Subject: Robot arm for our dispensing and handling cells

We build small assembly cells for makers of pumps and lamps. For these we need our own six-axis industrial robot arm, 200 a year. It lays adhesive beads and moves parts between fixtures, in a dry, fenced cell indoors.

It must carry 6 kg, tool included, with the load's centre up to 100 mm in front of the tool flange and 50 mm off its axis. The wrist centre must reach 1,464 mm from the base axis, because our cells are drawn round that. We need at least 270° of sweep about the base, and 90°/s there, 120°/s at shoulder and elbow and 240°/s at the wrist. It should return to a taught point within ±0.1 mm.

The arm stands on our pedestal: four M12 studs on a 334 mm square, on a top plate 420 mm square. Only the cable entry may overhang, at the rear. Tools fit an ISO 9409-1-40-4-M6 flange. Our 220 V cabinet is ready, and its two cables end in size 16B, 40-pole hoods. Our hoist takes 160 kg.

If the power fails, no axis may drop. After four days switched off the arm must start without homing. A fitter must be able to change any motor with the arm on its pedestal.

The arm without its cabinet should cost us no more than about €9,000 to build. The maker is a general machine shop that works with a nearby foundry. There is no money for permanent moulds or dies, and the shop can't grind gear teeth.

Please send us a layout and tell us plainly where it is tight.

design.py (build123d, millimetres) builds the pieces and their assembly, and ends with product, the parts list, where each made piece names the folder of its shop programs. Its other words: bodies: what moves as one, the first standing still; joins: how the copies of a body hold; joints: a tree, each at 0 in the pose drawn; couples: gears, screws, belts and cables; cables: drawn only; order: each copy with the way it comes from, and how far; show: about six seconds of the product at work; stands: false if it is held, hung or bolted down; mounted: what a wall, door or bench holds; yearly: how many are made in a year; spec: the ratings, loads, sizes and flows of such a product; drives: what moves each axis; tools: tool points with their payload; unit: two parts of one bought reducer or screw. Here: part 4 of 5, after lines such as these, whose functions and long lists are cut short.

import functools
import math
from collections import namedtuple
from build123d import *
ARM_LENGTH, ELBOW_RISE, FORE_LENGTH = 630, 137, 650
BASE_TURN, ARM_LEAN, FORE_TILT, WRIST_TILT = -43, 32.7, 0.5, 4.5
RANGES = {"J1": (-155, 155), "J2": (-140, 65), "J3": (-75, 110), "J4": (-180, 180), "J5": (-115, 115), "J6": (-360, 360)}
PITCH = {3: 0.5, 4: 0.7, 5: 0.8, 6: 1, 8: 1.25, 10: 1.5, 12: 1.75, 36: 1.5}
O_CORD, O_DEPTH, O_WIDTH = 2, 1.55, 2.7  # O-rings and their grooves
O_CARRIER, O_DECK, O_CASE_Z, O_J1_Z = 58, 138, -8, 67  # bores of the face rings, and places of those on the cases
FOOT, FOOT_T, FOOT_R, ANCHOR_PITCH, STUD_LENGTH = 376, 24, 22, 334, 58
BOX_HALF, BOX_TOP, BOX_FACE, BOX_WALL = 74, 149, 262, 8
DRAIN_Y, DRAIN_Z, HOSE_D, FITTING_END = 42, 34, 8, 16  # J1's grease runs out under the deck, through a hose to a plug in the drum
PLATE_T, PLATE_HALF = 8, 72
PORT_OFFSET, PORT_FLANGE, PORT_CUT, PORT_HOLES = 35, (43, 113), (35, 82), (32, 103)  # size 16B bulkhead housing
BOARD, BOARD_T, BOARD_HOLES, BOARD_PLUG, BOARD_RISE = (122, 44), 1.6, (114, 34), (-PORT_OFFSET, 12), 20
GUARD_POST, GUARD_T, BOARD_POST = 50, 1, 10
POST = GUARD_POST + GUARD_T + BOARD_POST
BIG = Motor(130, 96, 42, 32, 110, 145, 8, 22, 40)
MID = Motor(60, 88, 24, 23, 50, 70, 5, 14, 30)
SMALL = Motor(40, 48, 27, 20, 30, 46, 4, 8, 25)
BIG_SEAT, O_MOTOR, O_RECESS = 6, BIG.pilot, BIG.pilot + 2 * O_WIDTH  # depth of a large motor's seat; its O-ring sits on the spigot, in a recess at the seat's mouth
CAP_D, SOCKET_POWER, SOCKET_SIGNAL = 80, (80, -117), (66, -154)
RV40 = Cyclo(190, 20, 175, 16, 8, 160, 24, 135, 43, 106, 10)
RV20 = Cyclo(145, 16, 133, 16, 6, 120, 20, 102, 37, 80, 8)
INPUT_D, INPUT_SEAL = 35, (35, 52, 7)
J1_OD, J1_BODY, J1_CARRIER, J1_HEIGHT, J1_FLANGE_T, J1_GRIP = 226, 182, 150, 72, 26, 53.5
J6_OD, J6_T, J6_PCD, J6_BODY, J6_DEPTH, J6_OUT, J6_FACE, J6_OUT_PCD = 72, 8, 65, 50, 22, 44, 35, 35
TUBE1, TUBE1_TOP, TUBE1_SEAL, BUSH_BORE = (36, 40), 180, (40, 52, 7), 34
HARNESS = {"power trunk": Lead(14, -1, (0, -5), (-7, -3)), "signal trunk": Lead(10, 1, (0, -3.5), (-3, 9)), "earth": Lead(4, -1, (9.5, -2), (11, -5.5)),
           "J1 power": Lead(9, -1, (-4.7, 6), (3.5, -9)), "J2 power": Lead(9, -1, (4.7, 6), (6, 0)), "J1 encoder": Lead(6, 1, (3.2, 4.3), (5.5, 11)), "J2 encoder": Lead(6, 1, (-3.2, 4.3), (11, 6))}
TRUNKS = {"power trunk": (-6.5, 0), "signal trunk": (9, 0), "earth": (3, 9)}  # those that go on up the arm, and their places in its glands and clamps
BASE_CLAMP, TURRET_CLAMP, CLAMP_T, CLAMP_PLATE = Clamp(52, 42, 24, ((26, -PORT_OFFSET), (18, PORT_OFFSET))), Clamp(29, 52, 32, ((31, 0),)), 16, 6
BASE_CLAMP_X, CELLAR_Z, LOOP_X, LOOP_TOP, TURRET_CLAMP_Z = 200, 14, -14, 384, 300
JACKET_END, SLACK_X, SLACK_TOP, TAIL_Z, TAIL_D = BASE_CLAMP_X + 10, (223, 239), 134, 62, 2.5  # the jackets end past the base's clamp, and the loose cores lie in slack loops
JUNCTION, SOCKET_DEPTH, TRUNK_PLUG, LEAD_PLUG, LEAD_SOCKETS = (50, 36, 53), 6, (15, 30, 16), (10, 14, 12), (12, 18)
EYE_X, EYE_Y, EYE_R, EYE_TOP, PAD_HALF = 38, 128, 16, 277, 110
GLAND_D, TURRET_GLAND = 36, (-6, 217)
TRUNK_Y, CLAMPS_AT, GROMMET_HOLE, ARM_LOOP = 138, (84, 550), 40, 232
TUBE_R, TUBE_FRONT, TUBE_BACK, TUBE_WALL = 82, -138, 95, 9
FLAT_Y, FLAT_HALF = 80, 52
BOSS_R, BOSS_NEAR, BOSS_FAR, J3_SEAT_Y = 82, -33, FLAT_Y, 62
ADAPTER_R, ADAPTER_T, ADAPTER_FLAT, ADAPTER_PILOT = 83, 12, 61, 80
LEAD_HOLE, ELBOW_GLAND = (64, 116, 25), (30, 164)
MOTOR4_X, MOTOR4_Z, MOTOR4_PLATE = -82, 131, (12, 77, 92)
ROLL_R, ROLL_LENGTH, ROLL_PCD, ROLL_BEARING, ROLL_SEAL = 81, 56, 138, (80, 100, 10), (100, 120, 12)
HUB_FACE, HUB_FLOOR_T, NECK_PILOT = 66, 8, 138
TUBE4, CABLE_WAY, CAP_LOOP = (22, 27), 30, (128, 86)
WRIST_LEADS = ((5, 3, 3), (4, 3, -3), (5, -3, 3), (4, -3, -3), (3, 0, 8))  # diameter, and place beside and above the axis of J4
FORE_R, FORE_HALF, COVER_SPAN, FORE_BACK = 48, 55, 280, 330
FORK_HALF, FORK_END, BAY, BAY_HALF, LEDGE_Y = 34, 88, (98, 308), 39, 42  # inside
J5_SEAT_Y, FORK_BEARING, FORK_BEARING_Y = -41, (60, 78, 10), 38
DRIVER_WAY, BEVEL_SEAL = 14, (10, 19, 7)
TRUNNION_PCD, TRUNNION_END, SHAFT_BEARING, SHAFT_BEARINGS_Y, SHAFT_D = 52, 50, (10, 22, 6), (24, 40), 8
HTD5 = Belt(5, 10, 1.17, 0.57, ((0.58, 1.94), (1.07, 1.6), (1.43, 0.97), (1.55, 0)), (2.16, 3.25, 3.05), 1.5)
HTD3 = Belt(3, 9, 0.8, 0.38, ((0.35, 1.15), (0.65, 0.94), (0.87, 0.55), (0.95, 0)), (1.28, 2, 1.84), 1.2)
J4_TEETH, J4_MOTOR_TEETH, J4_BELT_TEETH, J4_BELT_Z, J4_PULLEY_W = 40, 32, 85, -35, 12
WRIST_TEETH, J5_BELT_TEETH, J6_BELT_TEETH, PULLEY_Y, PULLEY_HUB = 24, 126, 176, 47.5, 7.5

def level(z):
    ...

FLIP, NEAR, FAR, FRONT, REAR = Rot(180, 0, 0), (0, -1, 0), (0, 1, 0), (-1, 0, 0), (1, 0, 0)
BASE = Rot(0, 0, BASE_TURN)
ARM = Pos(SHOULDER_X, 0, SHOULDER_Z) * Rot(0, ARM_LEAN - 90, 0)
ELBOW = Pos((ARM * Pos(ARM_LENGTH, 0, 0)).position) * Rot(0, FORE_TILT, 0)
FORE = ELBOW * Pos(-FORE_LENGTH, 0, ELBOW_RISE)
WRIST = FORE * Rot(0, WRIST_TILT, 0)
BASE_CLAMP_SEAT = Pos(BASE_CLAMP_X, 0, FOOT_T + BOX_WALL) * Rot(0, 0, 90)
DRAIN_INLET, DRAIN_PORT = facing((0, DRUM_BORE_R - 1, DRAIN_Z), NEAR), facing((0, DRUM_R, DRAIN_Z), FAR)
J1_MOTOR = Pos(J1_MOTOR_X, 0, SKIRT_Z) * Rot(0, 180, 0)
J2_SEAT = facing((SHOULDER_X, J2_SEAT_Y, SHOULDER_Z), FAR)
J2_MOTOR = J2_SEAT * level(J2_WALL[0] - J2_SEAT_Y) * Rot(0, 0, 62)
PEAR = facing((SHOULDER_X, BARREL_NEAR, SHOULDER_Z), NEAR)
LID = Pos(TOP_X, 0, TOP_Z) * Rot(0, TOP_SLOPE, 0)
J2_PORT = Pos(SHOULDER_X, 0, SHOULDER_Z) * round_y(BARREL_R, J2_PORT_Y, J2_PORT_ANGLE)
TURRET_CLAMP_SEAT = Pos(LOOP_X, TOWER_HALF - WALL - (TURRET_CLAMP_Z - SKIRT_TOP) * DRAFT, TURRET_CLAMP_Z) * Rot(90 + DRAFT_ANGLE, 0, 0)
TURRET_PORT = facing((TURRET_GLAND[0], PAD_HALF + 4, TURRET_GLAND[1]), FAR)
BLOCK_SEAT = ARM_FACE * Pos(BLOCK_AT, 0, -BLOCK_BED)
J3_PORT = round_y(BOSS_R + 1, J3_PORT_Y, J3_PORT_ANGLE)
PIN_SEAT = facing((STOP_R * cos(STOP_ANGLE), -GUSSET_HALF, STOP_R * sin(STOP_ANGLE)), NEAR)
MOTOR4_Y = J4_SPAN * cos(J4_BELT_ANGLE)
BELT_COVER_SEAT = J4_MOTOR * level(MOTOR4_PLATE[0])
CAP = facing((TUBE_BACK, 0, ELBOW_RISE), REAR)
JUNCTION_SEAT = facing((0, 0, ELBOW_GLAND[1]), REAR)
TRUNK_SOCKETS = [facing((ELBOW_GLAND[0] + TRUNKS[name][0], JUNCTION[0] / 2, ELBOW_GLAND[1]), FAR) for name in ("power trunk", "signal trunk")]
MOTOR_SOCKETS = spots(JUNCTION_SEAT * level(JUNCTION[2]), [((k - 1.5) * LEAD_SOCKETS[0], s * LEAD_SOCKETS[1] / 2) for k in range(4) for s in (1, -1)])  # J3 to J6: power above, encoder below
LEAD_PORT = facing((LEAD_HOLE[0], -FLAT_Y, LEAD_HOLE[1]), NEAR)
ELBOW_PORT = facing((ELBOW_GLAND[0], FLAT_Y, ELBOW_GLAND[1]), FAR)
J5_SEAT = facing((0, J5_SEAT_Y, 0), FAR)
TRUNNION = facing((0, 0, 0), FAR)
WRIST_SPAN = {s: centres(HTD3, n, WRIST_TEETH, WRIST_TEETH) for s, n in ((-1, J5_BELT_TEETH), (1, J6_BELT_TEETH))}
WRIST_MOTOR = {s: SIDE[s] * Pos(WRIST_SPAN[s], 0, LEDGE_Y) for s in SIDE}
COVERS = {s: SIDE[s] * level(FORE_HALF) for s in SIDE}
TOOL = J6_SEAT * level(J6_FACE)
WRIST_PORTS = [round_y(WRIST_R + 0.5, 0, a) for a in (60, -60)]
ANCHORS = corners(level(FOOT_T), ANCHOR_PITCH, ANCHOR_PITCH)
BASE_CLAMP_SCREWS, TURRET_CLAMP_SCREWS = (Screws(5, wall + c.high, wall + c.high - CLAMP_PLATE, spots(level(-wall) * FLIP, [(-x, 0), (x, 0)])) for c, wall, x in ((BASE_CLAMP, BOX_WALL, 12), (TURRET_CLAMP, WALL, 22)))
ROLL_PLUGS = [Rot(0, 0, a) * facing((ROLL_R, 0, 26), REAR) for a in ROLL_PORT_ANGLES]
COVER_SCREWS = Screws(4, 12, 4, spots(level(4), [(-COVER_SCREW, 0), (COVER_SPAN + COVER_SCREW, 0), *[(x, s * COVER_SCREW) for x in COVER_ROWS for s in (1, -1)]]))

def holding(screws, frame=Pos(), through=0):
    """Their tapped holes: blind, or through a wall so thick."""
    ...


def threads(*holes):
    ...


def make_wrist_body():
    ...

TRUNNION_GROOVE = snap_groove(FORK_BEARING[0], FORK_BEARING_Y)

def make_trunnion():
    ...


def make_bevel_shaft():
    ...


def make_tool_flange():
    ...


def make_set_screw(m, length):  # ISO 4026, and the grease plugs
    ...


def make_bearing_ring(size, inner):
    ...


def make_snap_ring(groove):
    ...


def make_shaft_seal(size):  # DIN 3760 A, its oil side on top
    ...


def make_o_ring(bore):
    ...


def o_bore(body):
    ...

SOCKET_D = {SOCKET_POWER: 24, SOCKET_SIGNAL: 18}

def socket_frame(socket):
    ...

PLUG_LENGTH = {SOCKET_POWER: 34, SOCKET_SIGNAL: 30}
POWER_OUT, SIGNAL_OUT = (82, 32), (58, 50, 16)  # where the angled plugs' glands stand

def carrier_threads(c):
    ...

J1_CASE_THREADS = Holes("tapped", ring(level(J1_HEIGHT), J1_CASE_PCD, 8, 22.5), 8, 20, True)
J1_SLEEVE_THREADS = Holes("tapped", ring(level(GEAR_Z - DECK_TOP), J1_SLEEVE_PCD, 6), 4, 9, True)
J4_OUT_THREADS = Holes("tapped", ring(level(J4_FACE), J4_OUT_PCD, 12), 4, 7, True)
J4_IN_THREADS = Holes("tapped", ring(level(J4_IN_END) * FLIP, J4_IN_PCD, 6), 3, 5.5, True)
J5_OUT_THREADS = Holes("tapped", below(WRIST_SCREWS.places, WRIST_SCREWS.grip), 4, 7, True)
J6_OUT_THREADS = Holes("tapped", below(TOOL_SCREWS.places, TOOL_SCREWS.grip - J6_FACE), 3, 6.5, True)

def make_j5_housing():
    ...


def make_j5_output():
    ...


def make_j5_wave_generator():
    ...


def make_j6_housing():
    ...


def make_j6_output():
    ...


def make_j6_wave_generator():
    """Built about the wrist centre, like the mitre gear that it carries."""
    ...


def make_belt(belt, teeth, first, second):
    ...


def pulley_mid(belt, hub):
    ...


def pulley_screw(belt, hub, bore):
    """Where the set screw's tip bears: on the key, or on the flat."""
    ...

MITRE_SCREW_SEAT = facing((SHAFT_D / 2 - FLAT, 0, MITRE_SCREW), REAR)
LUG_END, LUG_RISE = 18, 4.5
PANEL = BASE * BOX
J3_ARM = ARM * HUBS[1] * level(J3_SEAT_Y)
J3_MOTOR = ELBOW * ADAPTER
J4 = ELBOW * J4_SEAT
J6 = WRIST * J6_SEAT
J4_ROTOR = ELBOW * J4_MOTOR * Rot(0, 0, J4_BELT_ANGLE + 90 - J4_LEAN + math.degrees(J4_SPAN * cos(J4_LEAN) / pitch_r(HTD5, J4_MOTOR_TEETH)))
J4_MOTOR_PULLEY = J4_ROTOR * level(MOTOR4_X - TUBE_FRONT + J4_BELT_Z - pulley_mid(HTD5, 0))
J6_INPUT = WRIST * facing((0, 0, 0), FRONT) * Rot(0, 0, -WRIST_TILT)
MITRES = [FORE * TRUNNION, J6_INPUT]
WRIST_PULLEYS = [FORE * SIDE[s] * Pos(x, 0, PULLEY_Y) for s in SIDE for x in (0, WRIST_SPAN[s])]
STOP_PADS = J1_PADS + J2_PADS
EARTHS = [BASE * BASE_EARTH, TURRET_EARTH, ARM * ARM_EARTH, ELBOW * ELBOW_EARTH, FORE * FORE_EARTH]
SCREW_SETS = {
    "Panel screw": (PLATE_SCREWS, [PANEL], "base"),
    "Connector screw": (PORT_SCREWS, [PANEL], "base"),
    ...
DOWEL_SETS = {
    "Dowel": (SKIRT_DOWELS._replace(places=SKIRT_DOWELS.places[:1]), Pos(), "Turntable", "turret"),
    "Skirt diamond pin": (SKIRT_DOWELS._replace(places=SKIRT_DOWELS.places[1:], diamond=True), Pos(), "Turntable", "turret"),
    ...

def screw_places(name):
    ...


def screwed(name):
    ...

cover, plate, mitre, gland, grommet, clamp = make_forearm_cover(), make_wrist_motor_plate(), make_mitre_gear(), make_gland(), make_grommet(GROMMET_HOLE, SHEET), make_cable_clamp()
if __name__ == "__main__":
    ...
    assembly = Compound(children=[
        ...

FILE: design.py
        WRIST_PULLEYS[0] * level(pulley_mid(HTD3, PULLEY_HUB)) * make_belt(HTD3, J5_BELT_TEETH, WRIST_TEETH, WRIST_TEETH),  # J5 belt-1
        WRIST_PULLEYS[2] * level(pulley_mid(HTD3, PULLEY_HUB)) * make_belt(HTD3, J6_BELT_TEETH, WRIST_TEETH, WRIST_TEETH),  # J6 belt-1
        FORE * J5_SEAT * make_j5_housing(),  # J5 reducer housing-1
        FORE * J5_SEAT * make_j5_wave_generator(),  # J5 reducer input-1
        WRIST * J5_SEAT * make_j5_output(),  # J5 reducer output-1
        WRIST * make_wrist_body(),  # Wrist body-1
        *[WRIST * p * level(-1) * make_set_screw(6, 6) for p in WRIST_PORTS],  # Wrist grease plug
        FORE * TRUNNION * level(FORK_BEARING_Y) * make_bearing_ring(FORK_BEARING, False),  # Fork bearing outer ring-1
        FORE * TRUNNION * level(FORK_BEARING_Y) * make_bearing_ring(FORK_BEARING, True),  # Fork bearing inner ring-1
        WRIST * TRUNNION * make_trunnion(),  # Trunnion-1
        WRIST * TRUNNION * make_snap_ring(TRUNNION_GROOVE),  # Fork snap ring-1
        WRIST * TRUNNION * level(SHAFT_BEARINGS_Y[1] - 1) * FLIP * make_shaft_seal(BEVEL_SEAL),  # Bevel shaft seal-1
        *[FORE * TRUNNION * level(y) * make_bearing_ring(SHAFT_BEARING, False) for y in SHAFT_BEARINGS_Y],  # Shaft bearing outer ring
        *[FORE * TRUNNION * level(y) * make_bearing_ring(SHAFT_BEARING, True) for y in SHAFT_BEARINGS_Y],  # Shaft bearing inner ring
        FORE * TRUNNION * make_bevel_shaft(),  # Bevel shaft-1
        *[p * mitre for p in MITRES],  # Mitre gear
        *[p * MITRE_SCREW_SEAT * level(6) * make_set_screw(4, 6) for p in MITRES],  # Gear set screw
        J6_INPUT * make_j6_wave_generator(),  # J6 reducer input-1
        J6 * make_j6_housing(),  # J6 reducer housing-1
        J6 * level(O_CASE_Z) * make_o_ring(o_bore(J6_BODY)),  # J6 O-ring-1
        J6 * make_j6_output(),  # J6 reducer output-1
        WRIST * TOOL * make_tool_flange(),  # Tool flange-1
        *screwed("Panel screw"),  # Panel screw
        *screwed("Connector screw"),  # Connector screw
        *screwed("Board screw"),  # Board screw
        *screwed("Base earth screw"),  # Base earth screw
        *screwed("Turret earth screw"),  # Turret earth screw
        *screwed("Arm earth screw"),  # Arm earth screw
        *screwed("Elbow earth screw"),  # Elbow earth screw
        *screwed("Forearm earth screw"),  # Forearm earth screw
        *screwed("J1 carrier screw"),  # J1 carrier screw
        *screwed("Centre wheel screw"),  # Centre wheel screw
        *screwed("Pinion screw"),  # Pinion screw
        *screwed("Turntable screw"),  # Turntable screw
        *screwed("J1 motor screw"),  # J1 motor screw
        *screwed("Base clamp screw"),  # Base clamp screw
        *screwed("Turret clamp screw"),  # Turret clamp screw
        *screwed("Stop pad screw"),  # Stop pad screw
        *screwed("Skirt screw"),  # Skirt screw
        *screwed("J2 case screw"),  # J2 case screw
        *screwed("J2 motor screw"),  # J2 motor screw
        *screwed("J2 input screw"),  # J2 input screw
        *screwed("Shoulder cover screw"),  # Shoulder cover screw
        *screwed("Tower cover screw"),  # Tower cover screw
        *screwed("J2 hub screw"),  # J2 hub screw
        *screwed("J3 hub screw"),  # J3 hub screw
        *screwed("Stop block screw"),  # Stop block screw
        *screwed("Cable clamp screw"),  # Cable clamp screw
        *screwed("Channel cover screw"),  # Channel cover screw
        *screwed("J3 case screw"),  # J3 case screw
        *screwed("J3 motor screw"),  # J3 motor screw
        *screwed("J3 input screw"),  # J3 input screw
        *screwed("J4 housing screw"),  # J4 housing screw
        *screwed("Roll housing screw"),  # Roll housing screw
        *screwed("J4 motor screw"),  # J4 motor screw
        *screwed("J4 plate screw"),  # J4 plate screw
        *screwed("Belt cover screw"),  # Belt cover screw
        *screwed("Elbow junction screw"),  # Elbow junction screw
        *screwed("Elbow cap screw"),  # Elbow cap screw
        *screwed("J4 pulley screw"),  # J4 pulley screw
        *screwed("Roll hub screw"),  # Roll hub screw
        *screwed("Neck screw"),  # Neck screw
        *screwed("Forearm screw"),  # Forearm screw
        *screwed("J5 housing screw"),  # J5 housing screw
        *screwed("J5 motor screw"),  # J5 motor screw
        *screwed("J6 motor screw"),  # J6 motor screw
        *screwed("J5 plate screw"),  # J5 plate screw
        *screwed("J6 plate screw"),  # J6 plate screw
        *screwed("Near cover screw"),  # Near cover screw
        *screwed("Far cover screw"),  # Far cover screw
        *screwed("Wrist screw"),  # Wrist screw
        *screwed("Trunnion screw"),  # Trunnion screw
        *screwed("J6 housing screw"),  # J6 housing screw
        *screwed("Tool flange screw"),  # Tool flange screw
    ])


# ================================================================ product
def point(frame, *at):
    return list((frame * Pos(*(at or (0, 0, 0)))).position)


def way(frame, *along):
    return list((frame * Pos(*(along or (0, 0, 1)))).position - frame.position)


def names(*pieces):
    """Copies by name: "Dowel*2" is Dowel-1 and Dowel-2, a set of screws or dowels is all of its copies, and any other piece its first."""
    out = []
    for piece in pieces:
        name, _, count = piece.partition("*")
        count = int(count) if count else len(screw_places(name)) if name in SCREW_SETS else len(DOWEL_SETS[name][0].places) if name in DOWEL_SETS else 1
        out += [name] if name[0] == "@" or name.rpartition("-")[2].isdigit() else [f"{name}-{k + 1}" for k in range(count)]
    return out


def put(frame, travel, *pieces):
    """A step that brings pieces in along a frame's z: from above it, or from below if travel is negative."""
    return {"put": names(*pieces), "from": way(frame, 0, 0, math.copysign(1, travel)), "travel": abs(travel)}


def drive_in(name, travel=0):
    return put(screw_places(name)[0], travel or SCREW_SETS[name][0].length + 2, name)


def group(name, first, *steps):
    return {"group": name, "steps": [{"put": names(*first)}, *steps]}


def motor(joint):
    return [f"{joint} motor {part}" for part in ("stator", "brake", "encoder", "rotor")]


def cycloidal(joint):
    return [f"{joint} reducer {part}" for part in ("case", "bearing*2", "carrier")]


def strain_wave(joint):
    return [f"{joint} reducer {part}" for part in ("housing", "output", "input")]


def made(folder, material, finish, **more):
    return {"folder": folder, "material": material, "finish": finish, **more}


def bought(name, material, finish, grams, **more):
    return {"bought": name, "material": material, "finish": finish, "grams": grams, **more}


def thread(male, d, pitch, frame, z0, z1):
    return {"male": male, "d": d, "pitch": pitch, "from": point(frame, 0, 0, z0), "to": point(frame, 0, 0, z1)}


def motor_pieces(joint, m, rating, grams):
    big = m is BIG
    name = f"AC servo motor, {m.frame} frame, shaft {m.shaft} x {m.reach}, {rating}, 220 V, with {'oil seal, ' if big else ''}thermal protector, 24 V brake and 17-bit absolute encoder"
    socket = lambda s: {"threads": [thread(True, SOCKET_D[s], 1, socket_frame(s), 0, -8)]} if big else {}
    return {f"{joint} motor stator": bought(name, "aluminium", "black paint", round(0.56 * grams)),
            f"{joint} motor brake": bought(name, "steel", "black paint", round(0.2 * grams), **socket(SOCKET_POWER)),
            f"{joint} motor encoder": bought(name, "aluminium", "black paint", round(0.04 * grams), **socket(SOCKET_SIGNAL)),
            f"{joint} motor rotor": bought(name, "steel", "bright steel", round(0.2 * grams), **({"threads": [thread(False, 6, 1, Pos(), m.reach, m.reach - 18)]} if big else {}))}


def unit(joint, name, **parts):
    return {f"{joint} reducer {part}": bought(name, "bearing steel", "bright steel", grams, **({"threads": threads(*holes)} if holes else {})) for part, (grams, *holes) in parts.items()}


def bearing(piece, name, grams):
    return {f"{piece} {side} ring": bought(name, "bearing steel", "ground steel", grams / 2) for side in ("outer", "inner")}


def plug(name, socket, grams):
    return bought(name, "zinc", "black paint", grams, threads=[thread(False, SOCKET_D[socket], 1, Pos(), -7, 0)])


def locating_pin(s):
    if s.diamond:
        return bought(f"diamond locating pin {s.d} x {s.length}, press-fit shank, hardened and ground", "steel", "ground steel", round(0.005 * s.d ** 2 * s.length, 1))
    return {"bought": f"ISO2338 {s.d}x{s.length}"}


def seal(size, grams):
    return bought("rotary shaft seal {} x {} x {}, type A, nbr".format(*size), "rubber", "black rubber", grams)


def timing_belt(belt, teeth, grams):
    return bought(f"timing belt round-tooth {belt.pitch} mm, {belt.width} wide, endless, {teeth * belt.pitch} long, {teeth} teeth", "rubber", "black rubber", grams, flexible=True)


# the foundry delivers turntable, turret, upper arm, elbow housing, neck and forearm solution treated and aged to T6
WHITE, ORANGE, CAST, BAR = "white paint", "#c4500f paint", "aluminium A356", "aluminium 6061-T6"
CONNECTOR = "heavy-duty bulkhead connector, size 16B, 40 crimp poles and earth, 16 A 500 V, two locking levers"
PIECES = {
    "Base": made("base", "cast iron", "black paint"),
    "Connector plate": made("connector_plate", BAR, "aluminium"),
    "Battery board": made("battery_board", "FR4", "green"),
    "Board guard": made("board_guard", "PC V0", "clear"),
    "J1 cable tube": made("j1_cable_tube", "steel C45", "bright steel"),
    "Centre wheel": made("centre_wheel", "case-hardening steel 16MnCr5", "bright steel"),
    "Pinion": made("pinion", "case-hardening steel 16MnCr5", "bright steel"),
    "Turntable": made("turntable", CAST, "aluminium"),
    "Turret": made("turret", CAST, WHITE),
    "Tower cover": made("tower_cover", CAST, ORANGE),
    "Shoulder cover": made("shoulder_cover", CAST, ORANGE),
    "Upper arm": made("upper_arm", CAST, WHITE),
    "Channel cover": made("channel_cover", "aluminium 5052-H32", WHITE),
    "Upper channel cover": made("upper_channel_cover", "aluminium 5052-H32", WHITE),
    "Stop block": made("stop_block", "steel C45", "zinc steel"),
    "Elbow housing": made("elbow_housing", CAST, WHITE),
    "Elbow cap": made("elbow_cap", CAST, ORANGE),
    "J3 adapter": made("j3_adapter", BAR, "black paint"),
    "Stop pin": made("stop_pin", "steel C45", "blackened steel"),
    "J4 motor plate": made("j4_motor_plate", BAR, WHITE),
    "J4 belt cover": made("j4_belt_cover", BAR, ORANGE),
    "J4 pulley": made("j4_pulley", BAR, "aluminium"),
    "Roll housing": made("roll_housing", BAR, WHITE),
    "Roll hub": made("roll_hub", BAR, "hard anodised aluminium"),
    "J4 cable tube": made("j4_cable_tube", BAR, "aluminium"),
    "Neck": made("neck", CAST, WHITE),
    "Forearm": made("forearm", CAST, WHITE),
    "Forearm cover": made("forearm_cover", CAST, ORANGE),
    "Wrist motor plate": made("wrist_motor_plate", "mild steel S235", "zinc steel"),
    "Wrist body": made("wrist_body", BAR, WHITE),
    "Trunnion": made("trunnion", "aluminium 7075-T6", "aluminium"),
    "Bevel shaft": made("bevel_shaft", "alloy steel 42CrMo4", "bright steel"),
    "Tool flange": made("tool_flange", "stainless steel 303", "bright steel"),
    **motor_pieces("J1", BIG, "1.5 kW, 6 N m", 7400), **motor_pieces("J2", BIG, "1.5 kW, 6 N m", 7400), **motor_pieces("J3", BIG, "1 kW, 4 N m", 6500),
    **motor_pieces("J4", MID, "400 W, 1.27 N m", 1600), **motor_pieces("J5", SMALL, "100 W, 0.32 N m", 600), **motor_pieces("J6", SMALL, "100 W, 0.32 N m", 600),
    **unit("J1", "hollow cycloidal reducer, size 50C, 32.54 to 1, 490 N m", case=(5600, J1_CASE_THREADS), carrier=(7200,), bearing=(210,), input=(900, J1_SLEEVE_THREADS)),
    **unit("J2", "cycloidal reducer, size 40E, 121 to 1, 412 N m", case=(3300,), carrier=(5400, carrier_threads(RV40)), bearing=(190,), input=(300,)),
    **unit("J3", "cycloidal reducer, size 20E, 121 to 1, 167 N m", case=(1500,), carrier=(2800, carrier_threads(RV20)), bearing=(145,), input=(650,)),
    **unit("J4", "strain wave reducer, hollow unit 25, 80 to 1, 63 N m, bore 29", housing=(1428,), output=(420, J4_OUT_THREADS), input=(190, J4_IN_THREADS)),
    **unit("J5", "strain wave reducer, short unit 17 with input shaft, 100 to 1, 24 N m", housing=(270,), output=(220, J5_OUT_THREADS), input=(90,)),
    **unit("J6", "strain wave reducer, high-torque unit 14 with input shaft, 80 to 1, 10 N m", housing=(430,), output=(200, J6_OUT_THREADS), input=(90,)),
    **bearing("Roll bearing", "thin section bearing 80 x 100 x 10, radial, C3, 15 kN", 150), **bearing("Fork bearing", "thin section bearing 60 x 78 x 10, radial, sealed, C3, 11.4 kN", 104),
    # both rings are pressed, so these bearings have C3 play
    **{f"Shaft bearing {side} ring": bought("deep groove ball bearing 6900, 10 x 22 x 6, sealed, C3, 2.7 kN", "bearing steel", "ground steel", grams) for side, grams in (("outer", 7), ("inner", 3))},
    "J1 seal": seal(TUBE1_SEAL, 12), "Input seal": seal(INPUT_SEAL, 18), "Roll seal": seal(ROLL_SEAL, 78), "Bevel shaft seal": seal(BEVEL_SEAL, 3),
    **{piece: {"bought": f"ORING {bore}x{O_CORD}"} for piece, bore in (("Motor O-ring", O_MOTOR), ("Carrier O-ring", O_CARRIER), ("Deck O-ring", O_DECK), ("J1 O-ring", o_bore(J1_OD)), ("J2 O-ring", o_bore(RV40.body)), ("J3 O-ring", o_bore(RV20.body)), ("J6 O-ring", o_bore(J6_BODY)))},
    "J4 belt": timing_belt(HTD5, J4_BELT_TEETH, 16), "J5 belt": timing_belt(HTD3, J5_BELT_TEETH, 8), "J6 belt": timing_belt(HTD3, J6_BELT_TEETH, 11),
    "J4 motor pulley": bought("timing pulley HTD 5M, 32 teeth, 10 mm belt, bore 14, keyway", "aluminium 6061", "aluminium", 65, threads=[thread(False, 4, 0.7, pulley_screw(HTD5, 0, MID.shaft), 13, 0)]),
    "Wrist pulley": bought("timing pulley HTD 3M, 24 teeth, 9 mm belt, bore 8", "aluminium 6061", "aluminium", 14, threads=[thread(False, 4, 0.7, pulley_screw(HTD3, PULLEY_HUB, SHAFT_D), 4.5, 0.5)]),
    "Mitre gear": bought("mitre gear, module 1.25, 20 teeth, bore 8, hardened", "steel", "blackened steel", 28, threads=[thread(False, 4, 0.7, MITRE_SCREW_SEAT, 6.5, 0.5)]),
    "J4 set screw": {"bought": "ISO4026 M4x10"}, "Pulley set screw": {"bought": "ISO4026 M4x4"}, "Gear set screw": {"bought": "ISO4026 M4x6"},
    # grease plugs, the threads of J1's carrier screws, and the joint faces of the grease rooms in roll housing and wrist, are set with liquid sealant
    **{f"{name} plug": {"bought": f"ISO4026 M{size}", "finish": "blackened steel"} for name, size in (
        ("J1 grease", "8x8"), ("J1 drain", "8x6"), ("Inlet grease", "8x8"), ("Hub grease", "8x8"), ("J4 grease", "6x6"), ("Wrist grease", "6x6"))},
    "Drain elbow": bought("swivel elbow fitting M8 for 8 mm grease hose", "brass", "brass", 16, threads=[thread(True, 8, PITCH[8], Pos(), 0, -6)]),
    "Drain fitting": bought("straight fitting M8 for 8 mm grease hose", "brass", "brass", 14, threads=[thread(True, 8, PITCH[8], Pos(), 0, -6)]),
    "Earth washer": bought("toothed lock washer M5, DIN 6798", "steel", "zinc steel", 0.3),
    "J2 hub washer": {"bought": "ISO7089 M10"}, "J3 hub washer": {"bought": "ISO7089 M8"},  # hardened, 300 HV
    "J4 motor nut": {"bought": "ISO4032 M5"},
    "Pinion washer": bought("shaft end washer 6.6 x 30 x 2", "steel", "blackened steel", 10),
    **{name: locating_pin(s) for name, (s, *_) in DOWEL_SETS.items()},
    "Anchor stud": bought("threaded anchor stud M12, its end above the floor", "steel", "zinc steel", 50, threads=[thread(True, 12, 1.75, Pos(), STUD_LENGTH, 0)]),
    "Anchor nut": {"bought": "ISO4032 M12", "finish": "blackened steel"},
    "Buffer": bought("polyurethane buffer bush 16 x 24 x 13", "TPU", "black rubber", 4),
    "Stop pad": bought("polyurethane buffer block 30 x 20 x 24, 95 Shore A, on a bonded steel foot", "TPU", "black rubber", 22),
    "Connector housing": bought(CONNECTOR, "aluminium", "#3a3c3e paint", 130), "Connector insert": bought(CONNECTOR, "PC V0", "#8d968a plastic", 70), "Connector lever": bought(CONNECTOR, "steel", "zinc steel", 20),
    "Coding pin": bought("coding pin for a crimp insert", "PA6", "#8d968a plastic", 0.1),
    **{piece: bought(f"hexagon standoff M3 x {length}, male and female", "brass", "brass", length / 5, threads=[thread(True, 3, 0.5, Pos(), 0, -6), thread(False, 3, 0.5, Pos(), length, length - 7)])
       for piece, length in (("Guard post", GUARD_POST), ("Board post", BOARD_POST))},
    "Power plug": plug("keyed circular motor plug, 7 poles, 20 A 500 V", SOCKET_POWER, 60), "Encoder plug": plug("keyed circular encoder plug, 9 poles", SOCKET_SIGNAL, 35),
    "J3 power plug": plug("keyed circular motor plug, angled, 7 poles, 20 A 500 V", SOCKET_POWER, 160), "J3 encoder plug": plug("keyed circular encoder plug, angled, 9 poles", SOCKET_SIGNAL, 110),
    "Elbow junction block": bought("harness junction block with ten keyed and coded sockets and two earth terminals, 16 A 250 V", "PA6-GF30 V0", "grey plastic", 110),
    "Power trunk plug": bought("keyed latching crimp plug with cable clamp, 20 poles, 16 A 250 V", "PA6-GF30 V0", "black plastic", 18),
    "Signal trunk plug": bought("keyed latching crimp plug with cable clamp, 25 poles, 4 A 50 V", "PA6-GF30 V0", "black plastic", 14),
    "Lead plug": bought("keyed latching crimp plug with cable clamp, 6 poles, 16 A 250 V, codable", "PA6-GF30 V0", "black plastic", 4),
    "Gland": bought("split cable gland M36 x 1.5 for three cables, nylon", "PA6", "black plastic", 36, threads=[thread(True, GLAND_D, 1.5, Pos(), 0, -11)]),
    "Grommet": bought("split rubber edge ring for cables, 36 clear, for a 40 mm hole in 2 mm sheet", "rubber", "black rubber", 4),
    "Lead grommet": bought("split rubber edge ring for cables, 21 clear, for a 25 mm hole in a 10 mm wall", "rubber", "black rubber", 4),
    **{piece: bought(f"split cable clamp, rubber lined, {bores} mm, with a tapped steel cover plate", "PA6", "black plastic", grams, threads=threads(holding(screws, through=CLAMP_PLATE)))
       for piece, bores, grams, screws in (("J1 cable clamp", "26 and 18", 125, BASE_CLAMP_SCREWS), ("Turret cable clamp", "31", 75, TURRET_CLAMP_SCREWS))},
    "Tube bush": bought("nylon cable bush with a round lip, 34 clear, for a 36 mm bore", "PA6", "white plastic", 2),
    "Blanking plug": bought("rubber blanking plug for a 14 mm hole", "rubber", "white rubber", 0.9), "Tooling hole plug": bought("rubber blanking plug for a 6.6 mm hole", "rubber", "white rubber", 0.3),
    **{f"{name} snap ring": bought(f"flat wire snap ring for a {size[0]} mm shaft", "spring steel", "blackened steel", grams) for name, size, grams in (("Roll", ROLL_BEARING, 7), ("Fork", FORK_BEARING, 5))},
    "J4 cable clamp": bought("split rubber clamp insert for five cables, 3 to 5 mm, for a 30 mm bore", "rubber", "black rubber", 8),
    "Earth terminal": bought("earth cable lug with a 5.3 eye, for one or two wires of 2.5 mm2, tinned", "copper", "tin", 3),
    "Cable clamp": bought("split cable clamp for three cables, 14, 10 and 4 mm", "PA6", "black plastic", 16),
    **{name: {"bought": f"ISO4762 M{s.m}x{s.length}", "finish": "zinc steel" if s is COVER_SCREWS else "blackened steel"} for name, (s, _, _) in SCREW_SETS.items()},
}

BODIES = {
    "base": ["Base"],
    "turret": ["Turntable", "J1 reducer case", "J1 reducer bearing*2", "J1 O-ring", "J1 seal", "Stop pad*4", "Earth terminal-2", "Earth washer-2", "J1 grease plug", "Inlet grease plug-1", *motor("J1")[:3], *motor("J2")[:3], "Motor O-ring*2", "Power plug*2", "Encoder plug*2",
               "Turret cable clamp", "Turret", "Gland", "Tower cover", "Shoulder cover", "Input seal", "J2 reducer case", "J2 reducer bearing*2", "J2 O-ring"],
    "J1 input": ["J1 reducer input", "Centre wheel"],
    "J1 rotor": ["J1 motor rotor", "Pinion", "Pinion washer"],
    "J2 rotor": ["J2 motor rotor", "J2 reducer input"],
    "upper arm": ["Upper arm", "J2 reducer carrier", "J3 reducer carrier", "Carrier O-ring*2", "Stop block", "Hub grease plug*2", "J2 hub washer*8", "J3 hub washer*8", "Earth terminal-3", "Earth washer-3",
                  "Cable clamp*2", "Channel cover*2", "Upper channel cover*2", "Grommet*2"],
    "elbow": ["Elbow housing", "J3 reducer case", "J3 reducer bearing*2", "J3 O-ring", "Input seal-2", "J3 adapter", *motor("J3")[:3], "Motor O-ring-3", "J3 power plug", "J3 encoder plug", "Stop pin", "Buffer", "Gland-2", "Earth terminal-4", "Earth washer-4",
              "Inlet grease plug-2", "Power trunk plug", "Signal trunk plug", "Lead plug*8", "J4 motor nut*4", "Tooling hole plug*3",
              "Elbow junction block", "Lead grommet", "Elbow cap", "J4 motor plate", "J4 belt cover", *motor("J4")[:3], "J4 belt", "J4 reducer housing", "Roll housing", "J4 grease plug*2", "Roll bearing outer ring", "Roll seal"],
    "J3 rotor": ["J3 motor rotor", "J3 reducer input"],
    "J4 input": ["J4 reducer input", "J4 pulley"],
    "J4 rotor": ["J4 motor rotor", "J4 motor pulley", "J4 set screw"],
    "forearm": ["Forearm", "Neck", "Roll hub", "J4 reducer output", "Roll bearing inner ring", "Roll snap ring", "J4 cable tube", "J4 cable clamp", "Forearm cover*2", "Wrist motor plate*2", *motor("J5")[:3], *motor("J6")[:3], "J5 belt", "J6 belt",
                "J5 reducer housing", "Fork bearing outer ring", "Earth terminal-5", "Earth washer-5", "Blanking plug*4"],
    "J5 input": ["J5 reducer input", "Wrist pulley-1", "Pulley set screw-1"],
    "J5 rotor": ["J5 motor rotor", "Wrist pulley-2", "Pulley set screw-2"],
    "wrist": ["Wrist body", "J5 reducer output", "Trunnion", "Fork bearing inner ring", "Fork snap ring", "Shaft bearing outer ring*2", "J6 reducer housing", "J6 O-ring", "Bevel shaft seal", "Wrist grease plug*2"],
    "bevel shaft": ["Bevel shaft", "Shaft bearing inner ring*2", "Mitre gear-1", "Gear set screw-1", "Wrist pulley-3", "Pulley set screw-3"],
    "J6 input": ["J6 reducer input", "Mitre gear-2", "Gear set screw-2"],
    "J6 rotor": ["J6 motor rotor", "Wrist pulley-4", "Pulley set screw-4"],
    "flange": ["Tool flange", "J6 reducer output"],
}
POSE = {"J1": -BASE_TURN, "J2": ARM_LEAN, "J3": FORE_TILT - ARM_LEAN, "J4": 0, "J5": WRIST_TILT, "J6": 0}


def hinge(name, on, moves, frame):
    limits = {"range": [round(a - POSE[name], 1) for a in RANGES[name]]} if name in RANGES else {}
    return {"name": name, "type": "hinge", "on": on, "moves": moves, "at": point(frame), "axis": way(frame), **limits}


def pulley_steps(k):
    return [put(WRIST_PULLEYS[k - 1], 22, f"Wrist pulley-{k}"), {"put": [f"Pulley set screw-{k}"], "path": [way(WRIST_PULLEYS[k - 1], 12, 0, 0), way(WRIST_PULLEYS[k - 1], 0, 0, 30)]}]


def mitre_steps(k):
    return [put(MITRES[k - 1], -16, f"Mitre gear-{k}"), put(MITRES[k - 1] * MITRE_SCREW_SEAT, 8, f"Gear set screw-{k}")]


def wrist_motor_steps(joint, s, k):
    seat = FORE * WRIST_MOTOR[s]
    return [group(f"{joint} drive", motor(joint), put(seat, 30, f"Wrist motor plate-{k}"), drive_in(f"{joint} motor screw", 105), *pulley_steps(2 * k)), put(seat, 115, f"@{joint} drive"),
            slipped(f"{joint} belt"), drive_in(f"{joint} plate screw")]


def earth_steps(k, link, travel):
    return [put(EARTHS[k - 1], travel, f"Earth terminal-{k}"), put(EARTHS[k - 1], travel, f"Earth washer-{k}"), drive_in(f"{link} earth screw")]


def sprung(piece):  # a snap ring is opened to pass its shaft; an O-ring is only stretched over its spigot
    return {"put": names(piece), "in_place": "opened"}


def slipped(belt):  # an endless belt is not threaded: it is slipped over its pulleys, and its motor is drawn back before its screws are tightened
    return {"put": names(belt), "in_place": "threaded"}


def press_in(name):
    dowels, frame, *_ = DOWEL_SETS[name]
    return put(frame * dowels.places[0], dowels.length + 6, name)


def pad_steps(k, travel):
    return [put(STOP_PADS[k - 1], travel, f"Stop pad-{k}"), put(STOP_PADS[k - 1], travel + 35, f"Stop pad screw-{2 * k - 1}", f"Stop pad screw-{2 * k}")]


def cover_steps(piece, k):
    """The halves close on the grommet from the sides."""
    return [group(piece, [f"Grommet-{k}"], put(ARM, -30, f"{piece}-1"), put(ARM, 30, f"{piece}-2")), put(J2_SEAT, 10, f"@{piece}")]


def anchor_steps(piece):
    return [{"put": [f"{piece}-{k + 1}"], "path": [[0, 0, 40], way(BASE, p.position.X, p.position.Y, 0)]} for k, p in enumerate(ANCHORS)]


def j1_screw_steps():
    """Each screw is lowered past the hatch's ear on the key's tip."""
    return [{"put": [f"J1 motor screw-{k + 1}"], "path": [[0, 0, 30], [0, -math.copysign(3, p.position.Y), 0], [0, 0, 190]]} for k, p in enumerate(screw_places("J1 motor screw"))]


def j2_plug_step(piece):
    return {"put": [piece], "path": [way(J2_MOTOR, 9, 0, 0), way(J2_MOTOR, 0, 0, -90)]}


UP = Pos()
ORDER = [
    group("base", ["Base"], put(UP, 135, "J1 cable tube"), put(UP, -55, "Tube bush-1", "Drain elbow"), {"put": names("Drain fitting"), "path": [way(BASE * DRAIN_INLET, 0, 0, 12), [0, 0, -45]]},
          put(BASE * DRAIN_PORT, 30, "J1 drain plug"), put(PANEL, 75, "J1 cable clamp"), drive_in("Base clamp screw")),
    {"put": ["@base"]}, *earth_steps(1, "Base", 120), put(UP, 130, "Deck O-ring"),
    group("J1 reducer", [*cycloidal("J1"), "J1 reducer input"], sprung("J1 O-ring")), put(UP, 130, "@J1 reducer"), drive_in("J1 carrier screw"), put(UP, 55, "Centre wheel"), drive_in("Centre wheel screw"),
    group("turntable", ["Turntable"], put(UP, 10, "J1 seal"), *pad_steps(1, 70), *pad_steps(2, 70), press_in("Dowel"), press_in("Skirt diamond pin"), put(UP, 12, "J1 grease plug")), put(UP, 70, "@turntable"), drive_in("Turntable screw"),
    put(UP, 12, "Tube bush-2"), *earth_steps(2, "Turret", 10),
    put(UP, 190, "Turret"), put(UP, 340, "Skirt screw*5"), {"put": ["Skirt screw-6"], "path": [[0, 0, 37], [0, -90, 0]]},  # the last lies under the shoulder and takes a short bit on a torque wrench
    put(TURRET_PORT, 45, "Gland-1"), put(J2_SEAT, 75, "Input seal-1"), put(J2_PORT, 12, "Inlet grease plug-1"), *pad_steps(3, 120), *pad_steps(4, 60),
    group("J1 drive", motor("J1"), put(J1_MOTOR, 45, "Motor O-ring-1"), put(J1_MOTOR, 40, "Pinion"), put(J1_MOTOR, 5, "Pinion washer"), drive_in("Pinion screw")),
    {"put": ["@J1 drive"], "path": [[0, 0, 50], [-22, 0, 0], [0, 0, 250]]}, *j1_screw_steps(), *[{"put": [p], "path": [[-9, 0, 0], [0, 0, 150]]} for p in ("Power plug-1", "Encoder plug-1")],
    {"put": names("Turret cable clamp"), "path": [way(TURRET_CLAMP_SEAT, 0, 0, 4), [0, 0, 60], [0, -25, 0], [0, 0, 70]]}, drive_in("Turret clamp screw"),
    group("J2 reducer", cycloidal("J2"), sprung("J2 O-ring")), put(J2_SEAT, 80, "@J2 reducer"), drive_in("J2 case screw"),
    group("J2 drive", motor("J2"), put(J2_MOTOR, 45, "Motor O-ring-2"), put(J2_MOTOR, 40, "J2 reducer input"), drive_in("J2 input screw", 70)),
    put(J2_MOTOR, -240, "@J2 drive"), drive_in("J2 motor screw"), j2_plug_step("Power plug-2"), j2_plug_step("Encoder plug-2"),
    group("upper arm", ["Upper arm"], put(ARM * BLOCK_SEAT, 20, "Stop block"), drive_in("Stop block screw"), put(J2_SEAT, -8, "Carrier O-ring*2"), press_in("J2 dowel"), press_in("J3 dowel")),
    put(J2_SEAT, 30, "@upper arm"), put(J2_SEAT, 50, "J2 hub washer*8"), drive_in("J2 hub screw"),
    group("elbow", ["Elbow housing"], put(ELBOW * PIN_SEAT, 105, "Stop pin"), put(ELBOW * PIN_SEAT, -16, "Buffer"), put(ELBOW * J3_PORT, 12, "Inlet grease plug-2"), put(J3_ARM, 50, "Input seal-2"), put(ELBOW * LEAD_PORT, 18, "Lead grommet"),
          group("J3 reducer", cycloidal("J3"), sprung("J3 O-ring")), put(J3_ARM, 125, "@J3 reducer"), drive_in("J3 case screw"), put(J3_MOTOR, -55, "J3 adapter"),
          group("J3 drive", motor("J3"), put(J3_MOTOR, 45, "Motor O-ring-3"), put(J3_MOTOR, 40, "J3 reducer input"), drive_in("J3 input screw", 125)), put(J3_MOTOR, -175, "@J3 drive"), drive_in("J3 motor screw"),
          put(J3_MOTOR * socket_frame(SOCKET_POWER), 10, "J3 power plug"), put(J3_MOTOR * socket_frame(SOCKET_SIGNAL), 10, "J3 encoder plug"),
          group("J4 reducer", strain_wave("J4"), put(J4, -10, "J4 pulley"), drive_in("J4 pulley screw")), put(J4, 45, "@J4 reducer"), drive_in("J4 housing screw"),
          group("roll housing", ["Roll housing"], put(J4, 14, "Roll seal"), *[put(J4 * p, 10, f"J4 grease plug-{k + 1}") for k, p in enumerate(ROLL_PLUGS)]), put(J4, 25, "@roll housing"), drive_in("Roll housing screw"),
          group("roll hub", ["Roll hub"], put(J4, -25, "Roll bearing outer ring", "Roll bearing inner ring"), sprung("Roll snap ring"), press_in("J4 dowel"), press_in("J4 diamond pin"), press_in("Neck dowel"), put(J4, 130, "J4 cable tube")), put(J4, 110, "@roll hub"), drive_in("Roll hub screw"),
          put(J3_MOTOR, -20, "J4 motor plate"), drive_in("J4 plate screw"), put(J4, 10, "J4 motor nut*4"), put(J4_ROTOR, -60, *motor("J4")),
          put(J4_ROTOR, 18, "J4 motor pulley"), put(J4_MOTOR_PULLEY * pulley_screw(HTD5, 0, MID.shaft), 20, "J4 set screw"), slipped("J4 belt"), drive_in("J4 motor screw", 190),
          put(ELBOW * BELT_COVER_SEAT, 20, "J4 belt cover"), drive_in("Belt cover screw"),
          put(ELBOW * CAP, 100, "Elbow junction block"), drive_in("Elbow junction screw"), *earth_steps(4, "Elbow", 10),
          *[{"put": names(plug), "path": [[0, 8, 0], way(ELBOW, 0, 0, -22), way(ELBOW, 90, 0, 0)]} for plug in ("Power trunk plug", "Signal trunk plug")], put(ELBOW * CAP, 55, "Lead plug*8"), put(ELBOW * ELBOW_PORT, 14, "Gland-2", "Tooling hole plug*3")),
    put(J3_MOTOR, -30, "@elbow"), put(J2_SEAT, 50, "J3 hub washer*8"), drive_in("J3 hub screw"),
    group("neck", ["Neck"], press_in("Forearm dowel")), put(J4, 15, "@neck"), drive_in("Neck screw", 130),
    group("forearm", ["Forearm"], put(J4, -18, "J4 cable clamp")), put(J4, 15, "@forearm"), drive_in("Forearm screw", FORE_BACK + FORE_R + 20), put(J4, 150, "Blanking plug*4"),
    group("wrist", ["Wrist body"], press_in("J5 dowel"), *[put(WRIST * p, 10, f"Wrist grease plug-{k + 1}") for k, p in enumerate(WRIST_PORTS)]), put(J4, 100, "@wrist"),
    group("J5 reducer", strain_wave("J5"), *pulley_steps(1)), put(FORE * J5_SEAT, -35, "@J5 reducer"), drive_in("J5 housing screw"), drive_in("Wrist screw"),
    group("trunnion", ["Trunnion"], put(FORE * TRUNNION, -26, "Fork bearing outer ring", "Fork bearing inner ring"), sprung("Fork snap ring"), put(FORE * TRUNNION, 20, "Bevel shaft seal"),
          group("bevel shaft", ["Bevel shaft"], put(FORE * TRUNNION, -37, "Shaft bearing outer ring-2", "Shaft bearing inner ring-2")), put(FORE * TRUNNION, 42, "@bevel shaft"),
          put(FORE * TRUNNION, -21, "Shaft bearing outer ring-1", "Shaft bearing inner ring-1"),  # the second bearing is pressed on both rings at once, with the shaft's end on the anvil
          *mitre_steps(1), *pulley_steps(3)), put(FORE * TRUNNION, 50, "@trunnion"), drive_in("Trunnion screw"),
    group("J6 reducer", strain_wave("J6"), sprung("J6 O-ring"), *mitre_steps(2)), put(J6, 70, "@J6 reducer"), drive_in("J6 housing screw"),
    group("tool flange", ["Tool flange"], press_in("J6 dowel")), put(J6, 10, "@tool flange"), drive_in("Tool flange screw"),
    *wrist_motor_steps("J5", -1, 1), *wrist_motor_steps("J6", 1, 2), *earth_steps(5, "Forearm", 20),
    put(J2_SEAT, 55, "Hub grease plug*2", "Cable clamp*2"), drive_in("Cable clamp screw"), *earth_steps(3, "Arm", 45),
    *cover_steps("Channel cover", 1), *cover_steps("Upper channel cover", 2), drive_in("Channel cover screw"),
    group("panel", ["Connector plate"], put(PANEL, 30, "Connector housing*2", "Connector insert*2", "Connector lever*4"), drive_in("Connector screw"), put(PANEL, 15, "Coding pin*2"),
          put(PANEL, -8, "Guard post*4"), put(PANEL, -8, "Board guard"), put(PANEL, -8, "Board post*4"), put(PANEL, -8, "Battery board"), drive_in("Board screw")),
    put(PANEL, 90, "@panel"), drive_in("Panel screw"),
    put(PEAR, 60, "Shoulder cover"), drive_in("Shoulder cover screw"), put(LID, 20, "Tower cover"), drive_in("Tower cover screw", 45), put(ELBOW * CAP, 20, "Elbow cap"), drive_in("Elbow cap screw"),
    put(FORE * COVERS[-1], 20, "Forearm cover-1"), drive_in("Near cover screw"), put(FORE * COVERS[1], 20, "Forearm cover-2"), drive_in("Far cover screw"),
    *anchor_steps("Anchor stud"), *anchor_steps("Anchor nut"),  # the studs are set in the floor, and the finished robot is lowered over them
]


def on(body, frame, *points):
    return [(body, Vector(point(frame, *p))) for p in points]


def cable(d, *runs, finish="black rubber"):
    """A cable along runs of corners, each corner rounded as widely as its neighbours allow."""
    bodies, at = zip(*[corner for run in runs for corner in run])
    ways = [(b - a).normalized() for a, b in zip(at, at[1:])]
    turn = [0, *[math.tan(math.radians(u.get_angle(v)) / 2) for u, v in zip(ways, ways[1:])], 0]
    room = [(b - a).length / max(s + t, 1e-6) for a, b, s, t in zip(at, at[1:], turn, turn[1:])]
    through = [(bodies[0], at[0], ways[0])]
    for k in range(1, len(at) - 1):
        trim = turn[k] * min(room[k - 1], room[k], 8 * d)
        for place, along in ((at[k] - ways[k - 1] * trim, ways[k - 1]), (at[k] + ways[k] * trim, ways[k])):
            if (place - through[-1][1]).length > 2 and (place - at[-1]).length > 2:
                through.append((bodies[k], place, along))
    return {"d": d, "finish": finish, "through": [[body, list(p), list(v)] for body, p, v in [*through, (bodies[-1], at[-1], ways[-1])]]}


def abreast(run, offset):
    """The corners of one cable in a bundle whose middle follows a run; offset: where it lies at the start."""
    ways = [(b - a).normalized() for (_, a), (_, b) in zip(run, run[1:])]
    out = [(run[0][0], run[0][1] + offset)]
    for (body, corner), u, v in zip(run[1:], ways, ways[1:] + ways[-1:]):
        out.append((body, out[-1][1] + u * ((corner - out[-1][1]).dot(u + v) / u.dot(u + v))))
    return out


def in_base_clamp(name):
    _, port, (across, up), _ = HARNESS[name]
    return port * PORT_OFFSET + across, BASE_CLAMP_SEAT.position.Z + BASE_CLAMP.rise + up


def slack_loop(name, lean=0):
    """From an insert in a slack loop to the base's clamp, so that the connector plate can be drawn out to wire it and to change the cells."""
    (v, z), (back, front) = in_base_clamp(name), SLACK_X
    return on("base", BASE, (BOX_FACE - 10, v, TAIL_Z), (front, v, TAIL_Z), (front, v + lean, SLACK_TOP), (back, v, SLACK_TOP), (back, v, z), (JACKET_END, v, z))


def through_j1(name, *onward, **look):
    """Through the base's clamp, under the deck, up the tube of J1 and in a free loop over the motor's plugs down to the turret's clamp. The earth wire has no jacket, and comes whole from its insert."""
    d, _, _, (x, y) = HARNESS[name]
    (v, z), low = in_base_clamp(name), CELLAR_Z + 0.7 * x
    start = slack_loop(name, 6 * d) if name == "earth" else on("base", BASE, (JACKET_END, v, z))
    half = point(TURRET_CLAMP_SEAT, 0, 0, TURRET_CLAMP.rise)[1]
    loop = on("turret", UP, (0, 0, TUBE1_TOP), (0, 0, TUBE1_TOP + 22), (LOOP_X, -half, 268), (LOOP_X, -half, LOOP_TOP), (LOOP_X, half, LOOP_TOP), (LOOP_X, half, TURRET_CLAMP_Z - CLAMP_T))
    return cable(d, start, on("base", BASE, (BASE_CLAMP_X - 12, v, z), (160, v, z), (95, 0.6 * v, low), (x, y, low), (x, y, low + 3 * d + 1)),
                 abreast(loop, Vector(way(BASE, x, y, 0))), *onward, **look)


def over_j2(name):
    """Out of the turret's gland, and in a loop into the upper arm on the axis of J2, to the first clamp."""
    (x, z), (side, over) = TURRET_GLAND, TRUNKS[name]
    out = ARM_LOOP + side + 2 * over
    return (on("turret", UP, (x + side, 46, z + over), (x + side, PAD_HALF - 14, z + over), (x + side, PAD_HALF + 30, z + over), (x + side, out, z + over))
            + on("upper arm", ARM, (over, out, side), (over, TRUNK_Y + over, side), (CLAMPS_AT[0] - 40, TRUNK_Y + over, side), (CLAMPS_AT[0] + CLAMP_T, TRUNK_Y + over, side)))


def over_j3(name):
    """From the second clamp out on the axis of J3, and in a loop in through the elbow's gland."""
    (x, z), (side, over) = ELBOW_GLAND, TRUNKS[name]
    out = ARM_LOOP + side + 2 * over
    return (on("upper arm", ARM, (CLAMPS_AT[1] - CLAMP_T, TRUNK_Y + over, side), (ARM_LENGTH - 44, TRUNK_Y + over, side), (ARM_LENGTH - over, TRUNK_Y + over, side), (ARM_LENGTH - over, out, side))
            + on("elbow", ELBOW, (x + side, out, z + over), (x + side, FLAT_Y + 26, z + over), (x + side, FLAT_Y - 12, z + over)))


def plug_end(body, frame, socket, bend):
    return on(body, frame * socket_frame(socket), (0, 0, PLUG_LENGTH[socket] + bend), (0, 0, PLUG_LENGTH[socket]))


def lug_end(body, k, bend):
    return on(body, EARTHS[k - 1], (LUG_END + bend, 0, LUG_RISE), (LUG_END, 0, LUG_RISE))


def lead_plug_end(k, bend):
    return on("elbow", ELBOW * MOTOR_SOCKETS[k], (0, 0, LEAD_PLUG[2]), (0, 0, LEAD_PLUG[2] + bend))


def elbow_lead(k, d, bend, dx, dz, out, *outside):
    """From its plug in the elbow's junction block through the hole in the near side to a motor."""
    hole_x, z, _ = LEAD_HOLE
    return cable(d, lead_plug_end(k, bend), on("elbow", ELBOW, (JUNCTION[2] + LEAD_PLUG[2] + bend, -16 - dx, z + dz), (hole_x + dx, -46 - dx, z + dz), (hole_x + dx, -FLAT_Y - out, z + dz), *outside))


def wrist_lead(k, *bay, lug=(), **look):
    """From the elbow's junction block in a free loop under the cap, through the tube of J4 and the clamp in the forearm to a plug or the earth lug."""
    d, y, z = WRIST_LEADS[k]
    x, low = CAP_LOOP[0] - z, CAP_LOOP[1] + z
    start = on("elbow", ELBOW * JUNCTION_SEAT, (0, 0, JUNCTION[2]), (0, 0, x)) if lug else lead_plug_end(k + 4, x - JUNCTION[2] - LEAD_PLUG[2])
    return cable(d, start, on("elbow", ELBOW, (x, y + 6, low), (60, y + 6, low), (0, y, ELBOW_RISE + z), (TUBE_FRONT + 60, y, ELBOW_RISE + z)),
                 on("forearm", FORE, (FORE_LENGTH + TUBE_FRONT - HUB_FACE, y, z), (FORE_BACK - 14, y, z), (BAY[1] - 3, y, z), *bay), lug, **look)


EARTH_WIRE, EARTH_Y = "green and yellow plastic", -PORT_OFFSET - 9
J5_PLUG, J6_PLUG = (WRIST_SPAN[s] + SMALL.frame / 2 + 9 for s in (-1, 1))
J4_BOX = MOTOR4_X + MID.body
J3_POWER, J3_SIGNAL = ((socket[0] + out[0], BOSS_NEAR - ADAPTER_T + socket[1] + out[-1]) for socket, out in ((SOCKET_POWER, POWER_OUT), (SOCKET_SIGNAL, SIGNAL_OUT)))

# Supply, fuses and drivers stand in the cabinet, whose stop button cuts the drivers' contactor and drops all brakes. The cables end at the base's two connectors.
#   motor rail     220 V three-phase from each axis's servo driver: J1, J2 6 A (18 A peak, two poles a phase), J3 4 A (12 A), J4 2.8 A (8.4 A), J5, J6 1 A (3 A)
#   brake rail     24 V, 4 A from the cabinet's brake relays: J1 to J3 0.9 A each, J4 0.35 A, J5 and J6 0.25 A each
#   encoder rail   5 V, 0.15 A from each driver, with one RS-485 pair an axis, which also reports the motor's thermal protector
#   backup rail    3.6 V, under 1 mA from the two cells on the battery board, to all six encoders
#   earth          2.5 mm2 from the first connector's earth pole to the base's lug and the turret's, on from lug to lug to upper arm and elbow, and through the elbow's block to the forearm's;
#                  a core of each power lead goes to its motor's frame, and faces that are bolted together stay bare of paint
#   J1, J2         a power lead (4 x 1.5 + 2 x 0.25 mm2) from the first connector and an encoder lead from the second run straight to each motor's plugs
#   power trunk    first connector to the elbow's block: J3 3 x 1.5, J4 3 x 0.75, J5 and J6 6 x 0.5, brakes 8 x 0.25 mm2; one plugged lead from there to each motor (J3 1.0, J4 0.75, J5 and J6 0.25 mm2)
#   signal trunk   second connector to the elbow's block: encoder supply, data and backup, 12 pairs of 0.14 mm2; one plugged lead from there to each motor
# All is robot cable for 360 degrees of twist a metre each way. The harness is made up on the bench, and drawn in from above by its lower end, whose crimp contacts then click into the inserts.
CABLES = [
    *[through_j1(name, over_j2(name), over_j3(name), on("elbow", ELBOW * socket, (0, 0, TRUNK_PLUG[2]))) for name, socket in zip(TRUNKS, TRUNK_SOCKETS)],
    through_j1("J1 power", on("turret", UP, (-14, 54, 232), (-58, 0, 232)), plug_end("turret", J1_MOTOR, SOCKET_POWER, 31)),
    through_j1("J1 encoder", on("turret", UP, (-4, 38, 250), (-58, 20, 250)), plug_end("turret", J1_MOTOR, SOCKET_SIGNAL, 40)),
    through_j1("J2 power", on("turret", UP, (-14, 48, 198), (-84, 14, 198), (-88, -22, 256)), plug_end("turret", J2_MOTOR, SOCKET_POWER, 28)),
    through_j1("J2 encoder", on("turret", UP, (-4, 48, 258), (-88, 24, 258), (-88, -60, 266), (-96, -118, 266)), plug_end("turret", J2_MOTOR, SOCKET_SIGNAL, 32)),
    cable(4, on("base", BASE, (BOX_FACE - 10, EARTH_Y, TAIL_Z), (SLACK_X[1], EARTH_Y, TAIL_Z), (SLACK_X[1], EARTH_Y, SLACK_TOP), (JACKET_END + 5, EARTH_Y - 2, SLACK_TOP), (JACKET_END + 5, -58, 44), (180, -58, 44)),
          lug_end("base", 1, 18), finish=EARTH_WIRE),
    through_j1("earth", on("turret", UP, (-14, 60, 182), (-76, 20, 182)), lug_end("turret", 2, 18), finish=EARTH_WIRE),
    cable(4, lug_end("turret", 2, 26)[::-1], on("turret", UP, (-84, 40, 182)), over_j2("earth"), on("upper arm", ARM, (156, TRUNK_Y + 9, 3)), lug_end("upper arm", 3, 30), finish=EARTH_WIRE),
    cable(4, lug_end("upper arm", 3, 60)[::-1], on("upper arm", ARM, (260, TRUNK_Y + 9, 16)), over_j3("earth"), on("elbow", ELBOW, (ELBOW_GLAND[0] + 3, 52, 173), (70, 44, 170)), lug_end("elbow", 4, 36), finish=EARTH_WIRE),
    cable(4, on("elbow", ELBOW * JUNCTION_SEAT, (LEAD_SOCKETS[0], 0, JUNCTION[2])), lug_end("elbow", 4, 48), finish=EARTH_WIRE),
    cable(4, on("base", PANEL, (PORT_OFFSET, BOARD_RISE + BOARD_PLUG[1], -POST - 10), (PORT_OFFSET, BOARD_RISE + BOARD_PLUG[1], -POST - 26), (10, 48, -POST - 26), (10, 48, -40), (PORT_OFFSET - 9, 28, -24), (PORT_OFFSET - 9, 28, PLATE_T - 18))),
    cable(HOSE_D, on("base", BASE * DRAIN_INLET, (0, 0, FITTING_END)), on("base", BASE, (0, DRAIN_Y + FITTING_END, DRAIN_Z)), finish="white plastic"),  # J1's drain hose
    elbow_lead(0, 8, 44, 4, 4, 26, (J3_POWER[0] - 4, -104, 48), (J3_POWER[0], -100, 0), (*J3_POWER, 0)),
    elbow_lead(1, 6, 32, 4, -4, 34, (88, -114, 20), (86, -122, -40), (J3_SIGNAL[0], -160, -SIGNAL_OUT[1]), (*J3_SIGNAL, -SIGNAL_OUT[1])),
    elbow_lead(2, 7, 40, -4, 4, 24, (58, -92, 70), (J4_BOX - 58, -84, 69), (J4_BOX - 58, MOTOR4_Y, 96), (J4_BOX - 36, MOTOR4_Y, 96)),
    elbow_lead(3, 5, 26, -4, -4, 18, (44, -112, 78), (J4_BOX + 20, MOTOR4_Y, 94), (J4_BOX - 1, MOTOR4_Y, 96)),
    wrist_lead(0, (270, 10, 30), (J5_PLUG - 4, 18, 30), (J5_PLUG - 4, 18, 7)),
    wrist_lead(1, (270, 10, -30), (J5_PLUG - 2, 22, -30), (J5_PLUG - 4, 38, -7)),
    wrist_lead(2, (J6_PLUG + 20, -18, 0), (J6_PLUG, -18, 0)),
    wrist_lead(3, (J6_PLUG + 26, -8, -4), (J6_PLUG + 18, -42, 0), (J6_PLUG, -42, 0)),
